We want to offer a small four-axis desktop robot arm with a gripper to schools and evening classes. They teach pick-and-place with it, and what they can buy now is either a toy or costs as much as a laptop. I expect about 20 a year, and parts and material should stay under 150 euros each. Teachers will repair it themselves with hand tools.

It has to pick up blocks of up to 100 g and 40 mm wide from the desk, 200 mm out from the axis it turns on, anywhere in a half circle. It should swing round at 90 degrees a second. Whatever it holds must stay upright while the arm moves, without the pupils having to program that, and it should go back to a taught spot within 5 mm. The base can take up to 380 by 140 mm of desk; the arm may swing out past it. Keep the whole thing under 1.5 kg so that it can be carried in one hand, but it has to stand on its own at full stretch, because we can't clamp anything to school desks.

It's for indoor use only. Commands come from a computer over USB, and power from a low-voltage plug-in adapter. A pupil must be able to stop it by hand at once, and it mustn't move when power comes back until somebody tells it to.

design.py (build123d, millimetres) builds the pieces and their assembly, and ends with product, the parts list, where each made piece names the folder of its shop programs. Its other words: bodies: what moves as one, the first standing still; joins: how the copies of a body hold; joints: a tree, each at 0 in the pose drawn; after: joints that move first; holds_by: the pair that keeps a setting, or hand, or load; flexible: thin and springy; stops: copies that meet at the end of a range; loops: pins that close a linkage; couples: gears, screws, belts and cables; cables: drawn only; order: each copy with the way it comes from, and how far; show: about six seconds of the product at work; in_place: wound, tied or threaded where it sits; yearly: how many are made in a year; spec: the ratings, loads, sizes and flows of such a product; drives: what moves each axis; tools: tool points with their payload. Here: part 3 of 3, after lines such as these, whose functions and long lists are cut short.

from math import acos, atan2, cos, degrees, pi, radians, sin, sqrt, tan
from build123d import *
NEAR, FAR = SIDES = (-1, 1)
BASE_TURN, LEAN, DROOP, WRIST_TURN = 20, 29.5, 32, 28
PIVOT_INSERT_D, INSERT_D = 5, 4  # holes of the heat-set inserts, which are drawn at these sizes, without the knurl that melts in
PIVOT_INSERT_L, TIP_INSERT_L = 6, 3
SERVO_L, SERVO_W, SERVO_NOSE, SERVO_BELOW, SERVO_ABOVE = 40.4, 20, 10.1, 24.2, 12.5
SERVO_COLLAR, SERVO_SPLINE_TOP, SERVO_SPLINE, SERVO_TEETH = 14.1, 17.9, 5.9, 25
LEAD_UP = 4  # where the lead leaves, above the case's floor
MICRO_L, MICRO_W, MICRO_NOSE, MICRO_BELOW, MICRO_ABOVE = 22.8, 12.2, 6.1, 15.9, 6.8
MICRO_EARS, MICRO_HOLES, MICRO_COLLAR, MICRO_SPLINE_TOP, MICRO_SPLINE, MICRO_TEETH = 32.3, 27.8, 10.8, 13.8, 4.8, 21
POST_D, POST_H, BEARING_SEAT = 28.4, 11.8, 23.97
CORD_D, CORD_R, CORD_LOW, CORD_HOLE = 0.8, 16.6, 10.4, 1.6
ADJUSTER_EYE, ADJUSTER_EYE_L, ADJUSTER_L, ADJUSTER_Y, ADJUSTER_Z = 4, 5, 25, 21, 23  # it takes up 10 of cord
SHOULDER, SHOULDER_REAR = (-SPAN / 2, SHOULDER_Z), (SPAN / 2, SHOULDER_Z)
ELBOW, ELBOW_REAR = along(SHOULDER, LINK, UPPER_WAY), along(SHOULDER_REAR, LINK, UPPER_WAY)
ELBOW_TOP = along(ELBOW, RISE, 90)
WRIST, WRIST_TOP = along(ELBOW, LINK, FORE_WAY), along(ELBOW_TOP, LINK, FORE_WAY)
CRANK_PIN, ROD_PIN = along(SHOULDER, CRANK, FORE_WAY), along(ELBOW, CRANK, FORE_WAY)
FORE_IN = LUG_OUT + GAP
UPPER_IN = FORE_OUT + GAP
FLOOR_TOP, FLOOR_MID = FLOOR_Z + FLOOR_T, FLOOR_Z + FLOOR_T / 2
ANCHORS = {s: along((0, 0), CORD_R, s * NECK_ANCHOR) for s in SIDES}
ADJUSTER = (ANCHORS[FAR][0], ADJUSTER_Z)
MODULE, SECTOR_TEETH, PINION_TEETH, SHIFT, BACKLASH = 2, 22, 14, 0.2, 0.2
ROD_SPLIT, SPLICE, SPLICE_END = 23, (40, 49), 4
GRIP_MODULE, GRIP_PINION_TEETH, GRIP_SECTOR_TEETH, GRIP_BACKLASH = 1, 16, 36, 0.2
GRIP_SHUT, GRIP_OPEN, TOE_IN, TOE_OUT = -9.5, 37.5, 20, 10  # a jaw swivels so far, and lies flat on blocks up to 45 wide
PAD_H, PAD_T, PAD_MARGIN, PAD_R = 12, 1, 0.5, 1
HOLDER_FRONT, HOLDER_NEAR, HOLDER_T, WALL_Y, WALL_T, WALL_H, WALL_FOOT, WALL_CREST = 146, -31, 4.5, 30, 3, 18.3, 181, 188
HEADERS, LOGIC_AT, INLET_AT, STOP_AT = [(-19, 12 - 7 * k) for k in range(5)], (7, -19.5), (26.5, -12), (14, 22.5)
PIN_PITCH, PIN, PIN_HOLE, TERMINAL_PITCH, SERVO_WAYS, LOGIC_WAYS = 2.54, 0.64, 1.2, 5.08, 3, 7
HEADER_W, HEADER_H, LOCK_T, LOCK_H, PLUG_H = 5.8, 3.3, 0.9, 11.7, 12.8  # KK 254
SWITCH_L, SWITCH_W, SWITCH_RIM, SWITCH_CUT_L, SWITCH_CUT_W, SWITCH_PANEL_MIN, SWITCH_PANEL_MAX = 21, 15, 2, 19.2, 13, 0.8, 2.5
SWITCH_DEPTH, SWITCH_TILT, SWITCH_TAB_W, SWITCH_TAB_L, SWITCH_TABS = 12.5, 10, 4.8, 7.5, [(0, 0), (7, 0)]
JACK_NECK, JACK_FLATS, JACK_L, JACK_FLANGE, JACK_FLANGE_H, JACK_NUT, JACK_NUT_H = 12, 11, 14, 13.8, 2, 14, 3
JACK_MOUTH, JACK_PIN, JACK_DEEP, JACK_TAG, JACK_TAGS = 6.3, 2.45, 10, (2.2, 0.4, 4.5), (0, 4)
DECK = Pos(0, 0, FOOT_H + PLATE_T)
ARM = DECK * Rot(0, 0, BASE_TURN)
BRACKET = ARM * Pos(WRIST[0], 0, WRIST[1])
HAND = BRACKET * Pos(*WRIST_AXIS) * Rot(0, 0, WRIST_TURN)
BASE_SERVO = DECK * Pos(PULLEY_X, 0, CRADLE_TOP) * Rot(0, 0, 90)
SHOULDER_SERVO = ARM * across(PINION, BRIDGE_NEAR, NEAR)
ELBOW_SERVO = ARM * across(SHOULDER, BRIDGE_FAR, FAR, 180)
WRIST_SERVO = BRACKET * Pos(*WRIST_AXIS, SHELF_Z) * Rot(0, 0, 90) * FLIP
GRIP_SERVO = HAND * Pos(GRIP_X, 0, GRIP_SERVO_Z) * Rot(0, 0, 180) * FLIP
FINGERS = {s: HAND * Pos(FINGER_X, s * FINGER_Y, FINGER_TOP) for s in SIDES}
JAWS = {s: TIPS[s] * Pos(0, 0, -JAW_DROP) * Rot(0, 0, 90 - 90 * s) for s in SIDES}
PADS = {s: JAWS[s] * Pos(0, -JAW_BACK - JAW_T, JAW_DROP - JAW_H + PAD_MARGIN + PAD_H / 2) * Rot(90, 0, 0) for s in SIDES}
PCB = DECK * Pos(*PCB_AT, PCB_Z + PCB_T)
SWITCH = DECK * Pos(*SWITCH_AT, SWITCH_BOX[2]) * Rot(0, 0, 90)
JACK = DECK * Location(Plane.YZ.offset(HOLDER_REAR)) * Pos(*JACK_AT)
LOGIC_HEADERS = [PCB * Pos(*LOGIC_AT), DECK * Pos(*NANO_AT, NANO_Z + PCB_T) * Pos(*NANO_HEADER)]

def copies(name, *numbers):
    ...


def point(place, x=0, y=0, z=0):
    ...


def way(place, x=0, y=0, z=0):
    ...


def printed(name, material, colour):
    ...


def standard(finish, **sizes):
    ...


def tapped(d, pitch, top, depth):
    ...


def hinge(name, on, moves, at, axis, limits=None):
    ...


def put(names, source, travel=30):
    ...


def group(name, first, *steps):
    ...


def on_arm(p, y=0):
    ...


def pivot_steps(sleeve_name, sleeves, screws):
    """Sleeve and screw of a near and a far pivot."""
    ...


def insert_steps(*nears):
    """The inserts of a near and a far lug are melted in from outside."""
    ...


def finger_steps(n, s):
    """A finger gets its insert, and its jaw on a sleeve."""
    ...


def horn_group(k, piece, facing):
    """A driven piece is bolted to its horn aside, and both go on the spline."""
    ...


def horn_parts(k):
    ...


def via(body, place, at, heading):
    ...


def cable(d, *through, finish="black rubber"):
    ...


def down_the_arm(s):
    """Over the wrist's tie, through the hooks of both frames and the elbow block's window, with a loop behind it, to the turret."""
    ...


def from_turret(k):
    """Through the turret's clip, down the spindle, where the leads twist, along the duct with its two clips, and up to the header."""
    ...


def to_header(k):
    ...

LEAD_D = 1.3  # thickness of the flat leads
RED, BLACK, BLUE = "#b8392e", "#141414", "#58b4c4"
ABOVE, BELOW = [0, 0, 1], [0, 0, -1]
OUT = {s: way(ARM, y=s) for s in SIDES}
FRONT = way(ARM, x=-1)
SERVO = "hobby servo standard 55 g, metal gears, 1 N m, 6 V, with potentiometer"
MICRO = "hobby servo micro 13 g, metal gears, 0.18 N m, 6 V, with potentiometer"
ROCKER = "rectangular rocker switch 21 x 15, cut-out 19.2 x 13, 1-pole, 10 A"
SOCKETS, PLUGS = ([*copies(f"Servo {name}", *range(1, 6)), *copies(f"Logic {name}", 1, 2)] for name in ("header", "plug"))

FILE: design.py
INSERTS = {"Elbow block-1": copies("Pivot insert", 1, 2, 7, 8, 9, 10), "Wrist bracket-1": copies("Pivot insert", 3, 4, 5, 6),
           "Near cheek-1": copies("Pivot insert", 11, 13), "Far cheek-1": copies("Pivot insert", 12, 14), "Rear frame-1": copies("Sector insert", 1, 2),
           "Elbow crank-1": ["Rod insert-1"], "Lift bar-1": ["Rod insert-2"], "Gripper hanger-1": copies("Hanger insert", 1, 2, 3) + copies("Roof insert", 1, 2),
           "Near finger-1": ["Tip insert-1"], "Far finger-1": ["Tip insert-2"]}
BASE_RANGE, SHOULDER_RANGE, ELBOW_RANGE = [-90 - BASE_TURN, 90 - BASE_TURN], [-30 - LEAN, 60 - LEAN], [-15 - DROOP, 55 - DROOP]
WRIST_RANGE, GRIP_RANGE = [-90 - WRIST_TURN, 90 - WRIST_TURN], [GRIP_SHUT, GRIP_OPEN]

product = {
    "name": "DIY 4-axis desktop robot arm with gripper",
    "yearly": 20,
    "pieces": {
        "Base plate": {"folder": "base_plate", "material": "MDF", "finish": "MDF"},
        **printed("Flange", "PETG", BLACK), **printed("Cradle", "PETG", BLACK), **printed("Drive pulley", "PETG", RED),
        **printed("Turret floor", "PETG", RED), **printed("Servo bridge", "PETG", RED), **printed("Near cheek", "PLA", RED), **printed("Far cheek", "PLA", RED),
        **printed("Shoulder pinion", "PETG", RED), **printed("Shoulder sector", "PLA", BLACK), **printed("Elbow crank", "PETG", RED),
        **printed("Rear frame", "PLA", BLACK), **printed("Link bar", "PLA", BLACK), **printed("Lift bar", "PLA", BLACK), **printed("Forearm frame", "PLA", BLACK),
        **printed("Lower push rod", "PLA", BLACK), **printed("Upper push rod", "PLA", BLACK), **printed("Rod collar", "PLA", RED),
        **printed("Elbow block", "PLA", RED), **printed("Wrist bracket", "PETG", RED), **printed("Wrist adapter", "PETG", RED),
        **printed("Gripper hanger", "PETG", BLACK), **printed("Gripper plate", "PETG", BLACK), **printed("Gripper pinion", "PETG", BLUE),
        **printed("Near finger", "PETG", BLUE), **printed("Far finger", "PETG", BLUE), **printed("Finger sector", "PETG", BLUE), **printed("Jaw", "PETG", BLACK),
        **printed("Controller holder", "PLA", RED),
        "Jaw pad": {"folder": "jaw_pad", "material": "rubber NR", "finish": "black rubber"},
        **{f"{size} sleeve": {"folder": f"{size.lower()}_sleeve", "material": "brass C360", "finish": "brass"} for size in ("Short", "Middle", "Long", "Finger")},
        "Spindle": {"folder": "spindle", "material": "free-cutting steel 11SMnPb30", "finish": "blackened steel"},
        "Servo board": {"folder": "servo_board", "material": "FR4", "finish": "green"},
        "Servo case": {"bought": SERVO, "material": "pa6, glass-filled", "finish": "black plastic", "grams": 53.8},
        "Servo output": {"bought": SERVO, "material": "brass", "finish": "brass", "grams": 1.2, "threads": tapped(3, 0.5, SERVO_SPLINE_TOP, 6)},
        "Servo horn": {"bought": "round servo horn 29 mm, 25-tooth spline", "material": "pom", "finish": "black plastic", "grams": 2},
        "Micro servo case": {"bought": MICRO, "material": "pa6, glass-filled", "finish": "#2a2a2a plastic", "grams": 12.7},
        "Micro servo output": {"bought": MICRO, "material": "brass", "finish": "brass", "grams": 0.7, "threads": tapped(2, 0.4, MICRO_SPLINE_TOP, 6)},
        "Wrist horn": {"bought": "single-arm micro servo horn, 21-tooth spline", "material": "pom", "finish": "black plastic", "grams": 0.3},
        "Gripper horn": {"bought": "double-arm micro servo horn, 21-tooth spline, arms clipped", "material": "pom", "finish": "black plastic", "grams": 0.2},
        "Circlip": {"bought": "shaft circlip DIN 471 15 x 1, groove 14.3 x 1.1", "material": "spring steel", "finish": "blackened spring steel", "grams": 0.72, "flexible": True},
        "Cord liner": {"bought": "PTFE tube 2 x 1, black, cut to length", "material": "PTFE", "finish": "black plastic", "grams": 0.22, "flexible": True},
        "Cord adjuster": {"bought": "rigging eye M3 x 25 for pull-pull cords", "material": "brass", "finish": "brass", "grams": 1.7,
                          "threads": [{"male": True, "d": 3, "pitch": 0.5, "from": [0, 0, ADJUSTER_EYE_L / 2 + ADJUSTER_L], "to": [0, 0, ADJUSTER_EYE_L / 2]}]},
        "Drive cord": {"bought": "braided polyethylene cord 0.8 mm, 700 N", "material": "braided cord", "finish": "light grey plastic", "grams": 0.2, "flexible": True},
        **{name: {"bought": f"heat-set insert M3, knurled, 5.5 x {length}, for a hole of {PIVOT_INSERT_D}", "material": "brass", "finish": "nickel", "grams": grams, "threads": tapped(3, 0.5, 0, length)}
           for name, length, grams in (("Pivot insert", PIVOT_INSERT_L, 0.75), ("Tip insert", TIP_INSERT_L, 0.38))},
        "Controller": {"bought": "Arduino Nano controller module, 5 V", "material": "FR4", "finish": "light grey plastic", "grams": 6},
        "Stop switch housing": {"bought": ROCKER, "material": "pa66", "finish": "black plastic", "grams": 3},
        "Stop switch rocker": {"bought": ROCKER, "material": "pa66", "finish": "red plastic", "grams": 1},
        "Supply socket": {"bought": "DC power barrel socket, metal, panel 5.5 x 2.5, M12, 30 V 10 A", "material": "brass", "finish": "nickel", "grams": 6,
                          "threads": [{"male": True, "d": JACK_NECK, "pitch": 1, "from": [0, 0, -JACK_L], "to": [0, 0, 0]}]},
        "Supply socket nut": {"bought": "panel nut M12 x 1", "material": "brass", "finish": "nickel", "grams": 1.5, "threads": tapped(JACK_NECK, 1, JACK_NUT_H, JACK_NUT_H)},
        "Servo header": {"bought": "keyed friction-lock header KK 254, 3 pins, 4 A", "material": "pa66", "finish": "light grey plastic", "grams": 0.35},
        "Logic header": {"bought": "keyed friction-lock header KK 254, 7 pins, 4 A", "material": "pa66", "finish": "light grey plastic", "grams": 0.85},
        "Servo plug": {"bought": "keyed plug KK 254, 3 contacts, 4 A", "material": "pa66", "finish": "light grey plastic", "grams": 0.6},
        "Logic plug": {"bought": "keyed plug KK 254, 7 contacts, 4 A", "material": "pa66", "finish": "light grey plastic", "grams": 1.3},
        "Cable clip": {"bought": "nylon P-clip 6 mm, 8 wide, M3, black", "material": "pa6", "finish": "black plastic", "grams": 0.5},
        **standard("#6e1a14 rubber", Foot="FOOT 12x4"),
        **standard("brass", Hanger_insert="INSERT M3x5.7", Sector_insert="INSERT M3x5.7", Rod_insert="INSERT M3x4", Roof_insert="INSERT M3x3"),
        **standard("blackened steel", Servo_screw="TAPPING 2.9x13"),
        **standard("ground steel", Base_bearing_outer_ring="BEARING 6802", Base_bearing_inner_ring="BEARING 6802", Sector_dowel="ISO2338 3x6"),
        **standard("zinc steel", Shoulder_screw="ISO4762 M3x14", Gripper_plate_screw="ISO10642 M3x8", Locknut="ISO10511 M3", Nut="ISO4032 M3", Horn_nut="ISO4032 M2",
                   Pivot_screw="ISO7045 M3x20", Servo_bolt="ISO7045 M3x20", Crank_screw="ISO7045 M3x16", Hanger_screw="ISO7045 M3x16", Splice_screw="ISO7045 M3x14",
                   Rod_screw="ISO7045 M3x12", Jaw_screw="ISO7045 M3x12", Sector_screw="ISO7045 M3x8", Spindle_screw="ISO7045 M3x6", Horn_screw="ISO7045 M3x6",
                   Horn_bolt="ISO7045 M2x8", Micro_horn_screw="ISO7045 M2x8",
                   Plate_screw="TAPPING 2.9x16", Turret_screw="TAPPING 2.9x13", Cheek_screw="TAPPING 2.9x16", Board_screw="TAPPING 2.9x9.5", Duct_screw="TAPPING 2.9x9.5",
                   Clip_screw="TAPPING 2.9x8", Wrist_servo_screw="TAPPING 2.2x8", Gripper_screw="TAPPING 2.2x6.5", Controller_screw="TAPPING 1.7x6.5"),
    },
    "bodies": {
        "base": ["Base plate-1"],
        "drive pulley": ["Drive pulley-1", *horn_parts(1)],
        "turret": ["Turret floor-1", "Servo bridge-1", "Near cheek-1", "Far cheek-1", "Spindle-1", "Circlip-1", "Cord adjuster-1", "Cable clip-3", "Clip screw-1",
                   *copies("Spindle screw", 1, 2, 3, 4), *copies("Base bearing inner ring", 1, 2), *copies("Servo case", 2, 3), *copies("Servo screw", *range(5, 11)),
                   *copies("Servo bolt", 1, 2), *copies("Nut", 1, 2, 3), *copies("Turret screw", 1, 2, 3), *copies("Cheek screw", 1, 2, 3, 4), *copies("Pivot insert", 11, 12, 13, 14),
                   *copies("Middle sleeve", 1, 2, 3), "Long sleeve-3", *copies("Shoulder screw", 1, 2, 3), "Pivot screw-11", *copies("Locknut", 1, 2)],
        "shoulder pinion": ["Shoulder pinion-1", *horn_parts(2)],
        "upper arm": ["Rear frame-1", "Shoulder sector-1", "Sector dowel-1", *copies("Sector screw", 1, 2), *INSERTS["Rear frame-1"]],
        "near upper bar": ["Link bar-1"],
        "far upper bar": ["Link bar-2"],
        "elbow block": ["Elbow block-1", *INSERTS["Elbow block-1"], *copies("Pivot screw", 1, 2, 7, 8, 9, 10), *copies("Short sleeve", 1, 2, 7, 8), *copies("Long sleeve", 1, 2)],
        "crank": ["Elbow crank-1", *horn_parts(3), "Rod insert-1", "Short sleeve-9", "Crank screw-1", "Locknut-3"],
        "push rod": ["Lower push rod-1", "Upper push rod-1", *copies("Splice screw", 1, 2), *copies("Locknut", 4, 5)],
        "forearm": ["Lift bar-1", "Rod insert-2", "Middle sleeve-4", "Rod collar-1", "Rod screw-1"],
        "near forearm bar": ["Link bar-3"],
        "forearm frame": ["Forearm frame-1"],
        "wrist": ["Wrist bracket-1", "Micro servo case-1", *copies("Wrist servo screw", 1, 2), *INSERTS["Wrist bracket-1"], *copies("Pivot screw", 3, 4, 5, 6), *copies("Short sleeve", 3, 4, 5, 6)],
        "gripper": ["Wrist adapter-1", "Gripper hanger-1", "Gripper plate-1", "Gripper plate screw-1", "Micro servo output-1", "Wrist horn-1", "Micro horn screw-1", "Micro servo case-2",
                    *copies("Finger sleeve", 1, 2), *copies("Pivot screw", 12, 13), *copies("Hanger screw", 1, 2), *INSERTS["Gripper hanger-1"], *copies("Gripper screw", 1, 2)],
        "gripper pinion": ["Gripper pinion-1", "Micro servo output-2", "Gripper horn-1", "Micro horn screw-2"],
        "near finger": ["Near finger-1", "Finger sector-1", "Gripper screw-3", "Tip insert-1", "Short sleeve-10", "Jaw screw-1"],
        "far finger": ["Far finger-1", "Tip insert-2", "Short sleeve-11", "Jaw screw-2"],
        "near jaw": ["Jaw-1", "Jaw pad-1"],
        "far jaw": ["Jaw-2", "Jaw pad-2"],
        "rocker": ["Stop switch rocker-1"],
    },
    # Screws in inserts, in the spindle, in servo outputs and in plain nuts are set with removable thread lock; the others have locknuts or form their own thread
    "joins": [
        *[[foot, "Base plate-1", "glue"] for foot in copies("Foot", 1, 2, 3, 4)],
        *[[f"Jaw pad-{n}", f"Jaw-{n}", "glue"] for n in (1, 2)],
        # reamed seats; a ring that worked loose would stay between its shoulder and the spindle's shoulder or circlip
        *[[race, "Flange-1", "press"] for race in copies("Base bearing outer ring", 1, 2)],
        ["Sector dowel-1", "Rear frame-1", "press"],
        # inserts are melted in with an iron and hold by their knurl
        *[[bush, piece, "press"] for piece, bushes in INSERTS.items() for bush in bushes],
        ["Stop switch housing-1", "Controller holder-1", "snap"],
        *[[socket, "Servo board-1", "solder"] for socket in SOCKETS[:-1]],
        ["Logic header-2", "Controller-1", "solder"],
        # plugs hold by their sprung contacts and pull off by hand
        *[[on, socket, "press"] for on, socket in zip(PLUGS, SOCKETS)],
    ],
    # Each range is the axis's own. The controller also keeps crank and push rod 30 to 150 degrees apart, and the gripper off plate, turret and desk
    "joints": [
        hinge("base", "base", "turret", point(DECK, z=POST_H / 2), ABOVE, BASE_RANGE),
        hinge("base servo", "base", "drive pulley", point(BASE_SERVO, z=SERVO_COLLAR), ABOVE),
        # the long jaws clear the desk over the whole range of shoulder or elbow only with the forearm raised or the upper arm upright
        {**hinge("shoulder", "turret", "upper arm", on_arm(SHOULDER_REAR), OUT[NEAR], SHOULDER_RANGE), "after": {"elbow": -20}},
        hinge("shoulder servo", "turret", "shoulder pinion", point(SHOULDER_SERVO, z=SERVO_COLLAR), OUT[NEAR]),
        hinge("near shoulder pivot", "turret", "near upper bar", on_arm(SHOULDER, -UPPER_IN), OUT[NEAR]),
        hinge("far shoulder pivot", "turret", "far upper bar", on_arm(SHOULDER, UPPER_IN), OUT[NEAR]),
        hinge("elbow block pivot", "upper arm", "elbow block", on_arm(ELBOW_REAR), OUT[NEAR]),
        {**hinge("elbow", "turret", "crank", point(ELBOW_SERVO, z=SERVO_COLLAR), OUT[NEAR], ELBOW_RANGE), "after": {"shoulder": -LEAN}},
        hinge("crank pin", "crank", "push rod", on_arm(CRANK_PIN, ROD_SPLIT), OUT[NEAR]),
        hinge("forearm pivot", "elbow block", "forearm", on_arm(ELBOW, FORE_IN), OUT[NEAR]),
        hinge("near forearm pivot", "elbow block", "near forearm bar", on_arm(ELBOW, -FORE_IN), OUT[NEAR]),
        hinge("forearm frame pivot", "elbow block", "forearm frame", on_arm(ELBOW_TOP), OUT[NEAR]),
        hinge("wrist level", "forearm frame", "wrist", on_arm(WRIST_TOP), OUT[NEAR]),
        hinge("wrist turn", "wrist", "gripper", point(WRIST_SERVO, z=MICRO_COLLAR), ABOVE, WRIST_RANGE),
        {**hinge("grip", "gripper", "near finger", point(FINGERS[NEAR]), ABOVE, GRIP_RANGE), "after": {"near jaw swivel": -GRIP_SHUT, "far jaw swivel": GRIP_SHUT}},
        hinge("far finger pivot", "gripper", "far finger", point(FINGERS[FAR]), ABOVE),
        {**hinge("near jaw swivel", "near finger", "near jaw", point(JAWS[NEAR]), ABOVE, [-TOE_IN, TOE_OUT]), "holds_by": "load"},
        {**hinge("far jaw swivel", "far finger", "far jaw", point(JAWS[FAR]), ABOVE, [-TOE_OUT, TOE_IN]), "holds_by": "load"},
        hinge("grip servo", "gripper", "gripper pinion", point(GRIP_SERVO, z=MICRO_COLLAR), ABOVE),
        {**hinge("stop switch", "base", "rocker", point(SWITCH, z=SWITCH_RIM / 2), way(SWITCH, y=1), [0, 2 * SWITCH_TILT]), "holds_by": ["Stop switch rocker-1", "Stop switch housing-1"]},
    ],
    "stops": [{"joint": f"{side} jaw swivel", "at": s * angle, "between": [f"Jaw-{n}", f"{side.title()} finger-1"]}
              for n, side, s in ((1, "near", NEAR), (2, "far", FAR)) for angle in (TOE_IN, -TOE_OUT)],
    "loops": [{"between": pair, "at": on_arm(p, y), "axis": OUT[NEAR]} for pair, p, y in (
        (["near upper bar", "elbow block"], ELBOW, -UPPER_IN), (["far upper bar", "elbow block"], ELBOW, UPPER_IN), (["push rod", "forearm"], ROD_PIN, ROD_SPLIT),
        (["forearm", "wrist"], WRIST, FORE_IN), (["near forearm bar", "wrist"], WRIST, -FORE_IN))],
    "couples": [
        # the cord is made fast to both pulleys and doesn't rely on friction
        {"follows": "base servo", "drive": "base", "between": ["Drive pulley-1", "Turret floor-1"], "belt": "Drive cord-1"},
        {"follows": "shoulder servo", "drive": "shoulder", "ratio": -SECTOR_TEETH / PINION_TEETH, "between": ["Shoulder pinion-1", "Shoulder sector-1"]},
        {"follows": "grip servo", "drive": "grip", "ratio": -GRIP_SECTOR_TEETH / GRIP_PINION_TEETH, "between": ["Gripper pinion-1", "Finger sector-1"]},
        {"follows": "far finger pivot", "drive": "grip", "ratio": -1, "between": ["Far finger-1", "Near finger-1"]},
    ],
    # Peak is the servo's stall torque through its gearing, less the losses; rated is a third of it. The grip's torque is shared by both fingers.
    "drives": [
        {"joint": "base", "by": ["Servo case-1", "Servo output-1"], "rated": 0.23, "peak": 0.7, "speed": 90, "brake": False},
        {"joint": "shoulder", "by": ["Servo case-2", "Servo output-2"], "rated": 0.47, "peak": 1.4, "speed": 90, "brake": False},
        {"joint": "elbow", "by": ["Servo case-3", "Servo output-3"], "rated": 0.33, "peak": 1, "speed": 90, "brake": False},
        {"joint": "wrist turn", "by": ["Micro servo case-1", "Micro servo output-1"], "rated": 0.06, "peak": 0.18, "speed": 180, "brake": False},
        {"joint": "grip", "by": ["Micro servo case-2", "Micro servo output-2"], "rated": 0.12, "peak": 0.35, "speed": 90, "brake": False},
    ],
    "tools": [{"on": "Jaw pad-1", "at": point(PADS[NEAR], z=PAD_T), "payload_kg": 0.1}],

    # Servo rail, 6 V 8 A: external adapter, supply socket, terminal J1, fuse F1 4 A slow, Q1 against a reversed adapter, stop switch on terminal J2,
    # a resettable fuse for each lead (F2 to F4 hold 2 A, F5 and F6 1.1 A), keyed headers J4 to J8.
    # Logic rail, 5 V 50 mA: regulator U2, ahead of the switch and behind diode D3, which keeps USB power off the servos, feeds the controller through J3; commands come by USB.
    # Pulse rail, 5 V 20 mA: regulator U3, behind the switch, feeds the pulse driver U1. A stop so clears the driver, which wakes with all outputs off:
    # closing the switch moves nothing. The controller reads this rail on A6, and after a stop waits for a start command, then takes up one axis at a time.
    # Each servo holds its own driver and potentiometer; one flat three-wire lead brings 6 V, ground and its pulse:
    # J4 base (2 A at stall), J5 shoulder (2 A), J6 elbow (2 A), J7 wrist turn (0.8 A), J8 gripper (0.8 A). There are no brakes and no fan.
    # Each flat lead is drawn as one strand of its thickness: three wires and their extension to a servo, five wires to the controller
    "cables": [
        cable(LEAD_D, via("base", BASE_SERVO, (SERVO_NOSE + 1.5, 0, LEAD_UP - SERVO_BELOW), (1, 0, 0)), via("base", DECK, (121, 15.8, 4.3), (1, 0, 0)),
              via("base", DECK, (146, 17, 6), (1, 0, 0)), via("base", DECK, (188, 17, 6), (1, 0, 0)), via("base", DECK, (196, 15, 16), (0.2, -0.1, 1)), *to_header(0)),
        cable(LEAD_D, via("turret", SHOULDER_SERVO, (SERVO_NOSE + 1.5, 0, LEAD_UP - SERVO_BELOW), (1, 0, 0)), via("turret", ARM, (75, 10.3, 34), (0, 0, -1)),
              via("turret", ARM, (67, 9, 28), (-1, 0, 0)), via("turret", ARM, (26, 14, 26), (-1, 0.6, 0)), via("turret", ARM, (9, 31, 24), (-1, 0.2, 0)), *from_turret(1)),
        cable(LEAD_D, via("turret", ELBOW_SERVO, (SERVO_NOSE + 1.5, 0, LEAD_UP - SERVO_BELOW), (1, 0, 0)), via("turret", ARM, (-38, -19, 33), (0, 0, -1)),
              via("turret", ARM, (-29, -19, 23), (1, 0, -0.2)), via("turret", ARM, (-13.5, -10, 20.6), (0, 1, 0)), via("turret", ARM, (-13, 2, 20.6), (0, 1, 0)),
              via("turret", ARM, (-9, 24, 26.5), (0.1, 1, 0.1)), via("turret", ARM, (-3, 32, 26.5), (1, 0, -0.2)), *from_turret(2)),
        cable(LEAD_D, via("wrist", WRIST_SERVO, (MICRO_NOSE, 0, LEAD_UP - MICRO_BELOW), (1, 0, 0)), via("wrist", BRACKET, (-9.5, 17, 22), (0, 0, 1)), *down_the_arm(NEAR), *from_turret(3)),
        cable(LEAD_D, via("gripper", GRIP_SERVO, (MICRO_NOSE, 0, LEAD_UP - MICRO_BELOW), (1, 0, 0)), via("gripper", HAND, (-24, 6, -20), (0, 1, 0)), via("gripper", HAND, (-16, 13, -19), (1, 0, 0.3)),
              via("wrist", BRACKET, (-9, 22, 14), (0, 0, 1)), via("wrist", BRACKET, (-10, 17, 25), (0, -1, 0.7)), *down_the_arm(FAR), *from_turret(4)),
        cable(LEAD_D, via("base", LOGIC_HEADERS[1], (0, 0, HEADER_H + PLUG_H), (0, 0, 1)), via("base", DECK, (207, -22, 42), (1, 0, 0)), via("base", LOGIC_HEADERS[0], (0, 0, HEADER_H + PLUG_H), (0, 0, -1))),
        cable(CORD_D, via("turret", ARM, (*ANCHORS[FAR], CORD_LOW), (0, 0, 1)), via("turret", ARM, (*ANCHORS[FAR], FLOOR_TOP - 2), (0, 0, 1)),
              via("turret", ARM, (ADJUSTER[0], ADJUSTER_Y, ADJUSTER_Z), (0, 0.5, 1)), finish="light grey plastic"),  # the drive cord's end, tied to the adjuster
        *[cable(1.8, via("base", PCB, (STOP_AT[0] + s * TERMINAL_PITCH / 2, STOP_AT[1] + 4.5, 4), (0, 1, 0)), via("base", PCB, (STOP_AT[0] + s * TERMINAL_PITCH / 2, WALL_Y + 3, 3), (0.1, 1, -0.3)),
                via("base", SWITCH, (tab[0], 0, -SWITCH_DEPTH - SWITCH_TAB_L + 2), (0.5, -1, 0)), finish="red plastic") for s, tab in zip(SIDES, SWITCH_TABS)],
        *[cable(1.8, via("base", JACK, (0, tag, -JACK_L - JACK_TAG[2] + 1), (0, 0, -1)), via("base", DECK, (240 - 1.5 * s, -36 - s, 28 + s), (0.3, 0.5, 1)),
                via("base", DECK, (260, -24 + s, 32 + 1.5 * s), (1, 0.8, -0.3)), via("base", PCB, (INLET_AT[0] + 10, INLET_AT[1] + s * TERMINAL_PITCH / 2, 8), (-0.3, 0, -1)),
                via("base", PCB, (INLET_AT[0] + 4.5, INLET_AT[1] + s * TERMINAL_PITCH / 2, 4), (-1, 0, 0)), finish=colour)
          for s, tag, colour in zip(SIDES, JACK_TAGS[::-1], ("black rubber", "red plastic"))],
    ],
    # The leads are laid in their hooks and clips before the clips' screws are drawn tight
    "order": [
        {"put": ["Base plate-1"]},
        put(copies("Foot", 1, 2, 3, 4), BELOW),
        put(copies("Cable clip", 1, 2), BELOW),
        put(copies("Duct screw", 1, 2), BELOW),
        group("flange", "Flange-1", put(["Base bearing outer ring-1", "Base bearing inner ring-1"], BELOW), put(["Base bearing outer ring-2", "Base bearing inner ring-2"], ABOVE)),
        put("@flange", ABOVE),
        put(copies("Plate screw", *range(1, 9)), ABOVE),
        group("turret", "Turret floor-1", put("Spindle-1", BELOW), put(copies("Spindle screw", 1, 2, 3, 4), ABOVE), put("Cable clip-3", ABOVE), put("Clip screw-1", ABOVE),
              put("Servo bridge-1", ABOVE), put(copies("Turret screw", 1, 2, 3), BELOW),
              put(["Servo case-3", "Servo output-3"], ABOVE), put([*copies("Servo screw", 9, 10), *copies("Servo bolt", 1, 2)], OUT[FAR]), put(copies("Nut", 1, 2), OUT[NEAR]),
              put(["Servo case-2", "Servo output-2"], ABOVE), put(copies("Servo screw", 5, 6, 7, 8), OUT[NEAR])),
        put("@turret", ABOVE, 40),
        put("Circlip-1", BELOW),
        *horn_group(2, "Shoulder pinion-1", OUT[NEAR]),
        group("crank", "Elbow crank-1", put("Rod insert-1", OUT[FAR]), put("Servo horn-3", OUT[NEAR]), put(copies("Horn bolt", 5, 6), OUT[NEAR]), put(copies("Horn nut", 5, 6), OUT[FAR]),
              put("Crank screw-1", OUT[NEAR]), put("Short sleeve-9", OUT[FAR]), put("Lower push rod-1", OUT[FAR]), put("Locknut-3", OUT[FAR])),
        put("@crank", OUT[FAR]),
        put("Horn screw-3", OUT[FAR]),
        group("near side", "Near cheek-1", put(INSERTS["Near cheek-1"], OUT[NEAR]), put(["Middle sleeve-1", "Long sleeve-3"], OUT[FAR]), put("Link bar-1", OUT[FAR]), put("Shoulder screw-1", OUT[FAR]),
              group("rear frame", "Rear frame-1", put([*INSERTS["Rear frame-1"], "Sector dowel-1"], OUT[NEAR]), put("Shoulder sector-1", OUT[NEAR]), put(copies("Sector screw", 1, 2), OUT[NEAR])),
              put("@rear frame", OUT[FAR]), put("Shoulder screw-3", OUT[FAR], 20)),
        {"put": ["@near side"], "path": [way(ARM, y=-7), [0, 0, 80]]},
        put(copies("Cheek screw", 1, 2), OUT[NEAR]),
        group("far side", "Far cheek-1", put(INSERTS["Far cheek-1"], OUT[FAR]), put("Pivot screw-11", OUT[FAR]), put(copies("Middle sleeve", 2, 3), OUT[NEAR]),
              group("adjuster", "Cord adjuster-1", put("Nut-3", OUT[FAR])), put("@adjuster", OUT[NEAR]), put("Locknut-1", OUT[FAR]),
              put("Link bar-2", OUT[NEAR]), put("Shoulder screw-2", OUT[NEAR])),
        put("@far side", OUT[FAR]),
        put(copies("Cheek screw", 3, 4), OUT[FAR]),
        put("Locknut-2", OUT[NEAR], 10),
        group("elbow", "Elbow block-1", *insert_steps(1, 7, 9)),
        put("@elbow", ABOVE, 40),
        *pivot_steps("Short sleeve", (7, 8), (7, 8)),
        put("Link bar-3", FRONT, 40),
        group("lift bar", "Lift bar-1", *[put(name, OUT[NEAR]) for name in ("Rod insert-2", "Middle sleeve-4", "Upper push rod-1", "Rod collar-1", "Rod screw-1")]),
        put("@lift bar", FRONT, 40),
        *pivot_steps("Long sleeve", (1, 2), (9, 10)),
        put(copies("Splice screw", 1, 2), OUT[NEAR], 15),
        put(copies("Locknut", 4, 5), OUT[FAR]),
        put("Forearm frame-1", ABOVE, 40),
        *pivot_steps("Short sleeve", (1, 2), (1, 2)),
        group("wrist", "Wrist bracket-1", *insert_steps(3, 5),
              put(["Micro servo case-1", "Micro servo output-1"], FRONT), put(copies("Wrist servo screw", 1, 2), BELOW)),
        put("@wrist", FRONT, 40),
        *pivot_steps("Short sleeve", (3, 4), (3, 4)),
        *pivot_steps("Short sleeve", (5, 6), (5, 6)),
        group("hanger", "Gripper hanger-1", put(copies("Hanger insert", 1, 2, 3), BELOW), put(copies("Roof insert", 1, 2), ABOVE), put("Wrist adapter-1", ABOVE), put(copies("Hanger screw", 1, 2), ABOVE), put("Wrist horn-1", ABOVE)),
        put("@hanger", BELOW, 15),
        put("Micro horn screw-1", BELOW, 15),
        group("gripper plate", "Gripper plate-1", put(["Micro servo case-2", "Micro servo output-2"], ABOVE), put(copies("Gripper screw", 1, 2), ABOVE)),
        put("@gripper plate", way(HAND, x=-1), 45),
        put(copies("Finger sleeve", 1, 2), BELOW, 20),
        put("Gripper plate screw-1", BELOW, 20),
        group("far finger", "Far finger-1", *finger_steps(2, FAR)),
        put("@far finger", BELOW, 15),
        group("near finger", "Near finger-1", *finger_steps(1, NEAR), put("Finger sector-1", BELOW), put("Gripper screw-3", BELOW)),
        put("@near finger", BELOW, 15),
        put(copies("Pivot screw", 12, 13), BELOW, 25),
        group("gripper pinion", "Gripper pinion-1", put("Gripper horn-1", ABOVE)),
        put("@gripper pinion", BELOW, 15),
        put("Micro horn screw-2", BELOW, 15),
        put("Cradle-1", ABOVE, 60),
        put(copies("Plate screw", 9, 10), ABOVE),
        {"put": copies("Cord liner", 1, 2), "in_place": "threaded"},
        put(["Servo case-1", "Servo output-1"], ABOVE, 60),
        put(copies("Servo screw", 1, 2, 3, 4), ABOVE),
        *horn_group(1, "Drive pulley-1", ABOVE),
        {"put": ["Drive cord-1"], "in_place": "threaded"},
        put("Controller holder-1", ABOVE),
        put(copies("Plate screw", *range(11, 15)), ABOVE),
        put(["Stop switch housing-1", "Stop switch rocker-1"], ABOVE),
        put("Supply socket-1", [1, 0, 0]),
        put("Supply socket nut-1", [-1, 0, 0], 20),
        group("controller", "Controller-1", put("Logic header-2", ABOVE)),
        put("@controller", ABOVE),
        group("servo board", "Servo board-1", put(SOCKETS[:-1], ABOVE)),
        put("@servo board", ABOVE, 40),
        put([*copies("Controller screw", 1, 2), *copies("Board screw", 1, 2, 3, 4)], ABOVE),
        put(PLUGS, ABOVE),
    ],
    "show": [
        {"move": {"stop switch": 2 * SWITCH_TILT}, "seconds": 0.2},
        {"move": {"base": -35, "shoulder": -2, "elbow": -7, "wrist turn": -29, "grip": 28}, "seconds": 0.8},
        {"move": {"shoulder": 8, "elbow": 7}, "seconds": 0.6},
        {"move": {"grip": 0}, "seconds": 0.5},
        {"move": {"shoulder": -25, "elbow": -30}, "seconds": 0.9},
        {"move": {"base": 40, "wrist turn": 55}, "seconds": 1.3},
        {"move": {"shoulder": 8, "elbow": 7}, "seconds": 0.9},
        {"move": {"grip": 28}, "seconds": 0.5},
        {"move": {"base": 0, "shoulder": 0, "elbow": 0, "wrist turn": 0, "grip": 0}, "seconds": 0.8},
        {"move": {"stop switch": 0}, "seconds": 0.2},
    ],
    "spec": {"grams": 1150, "volts": 6},
}
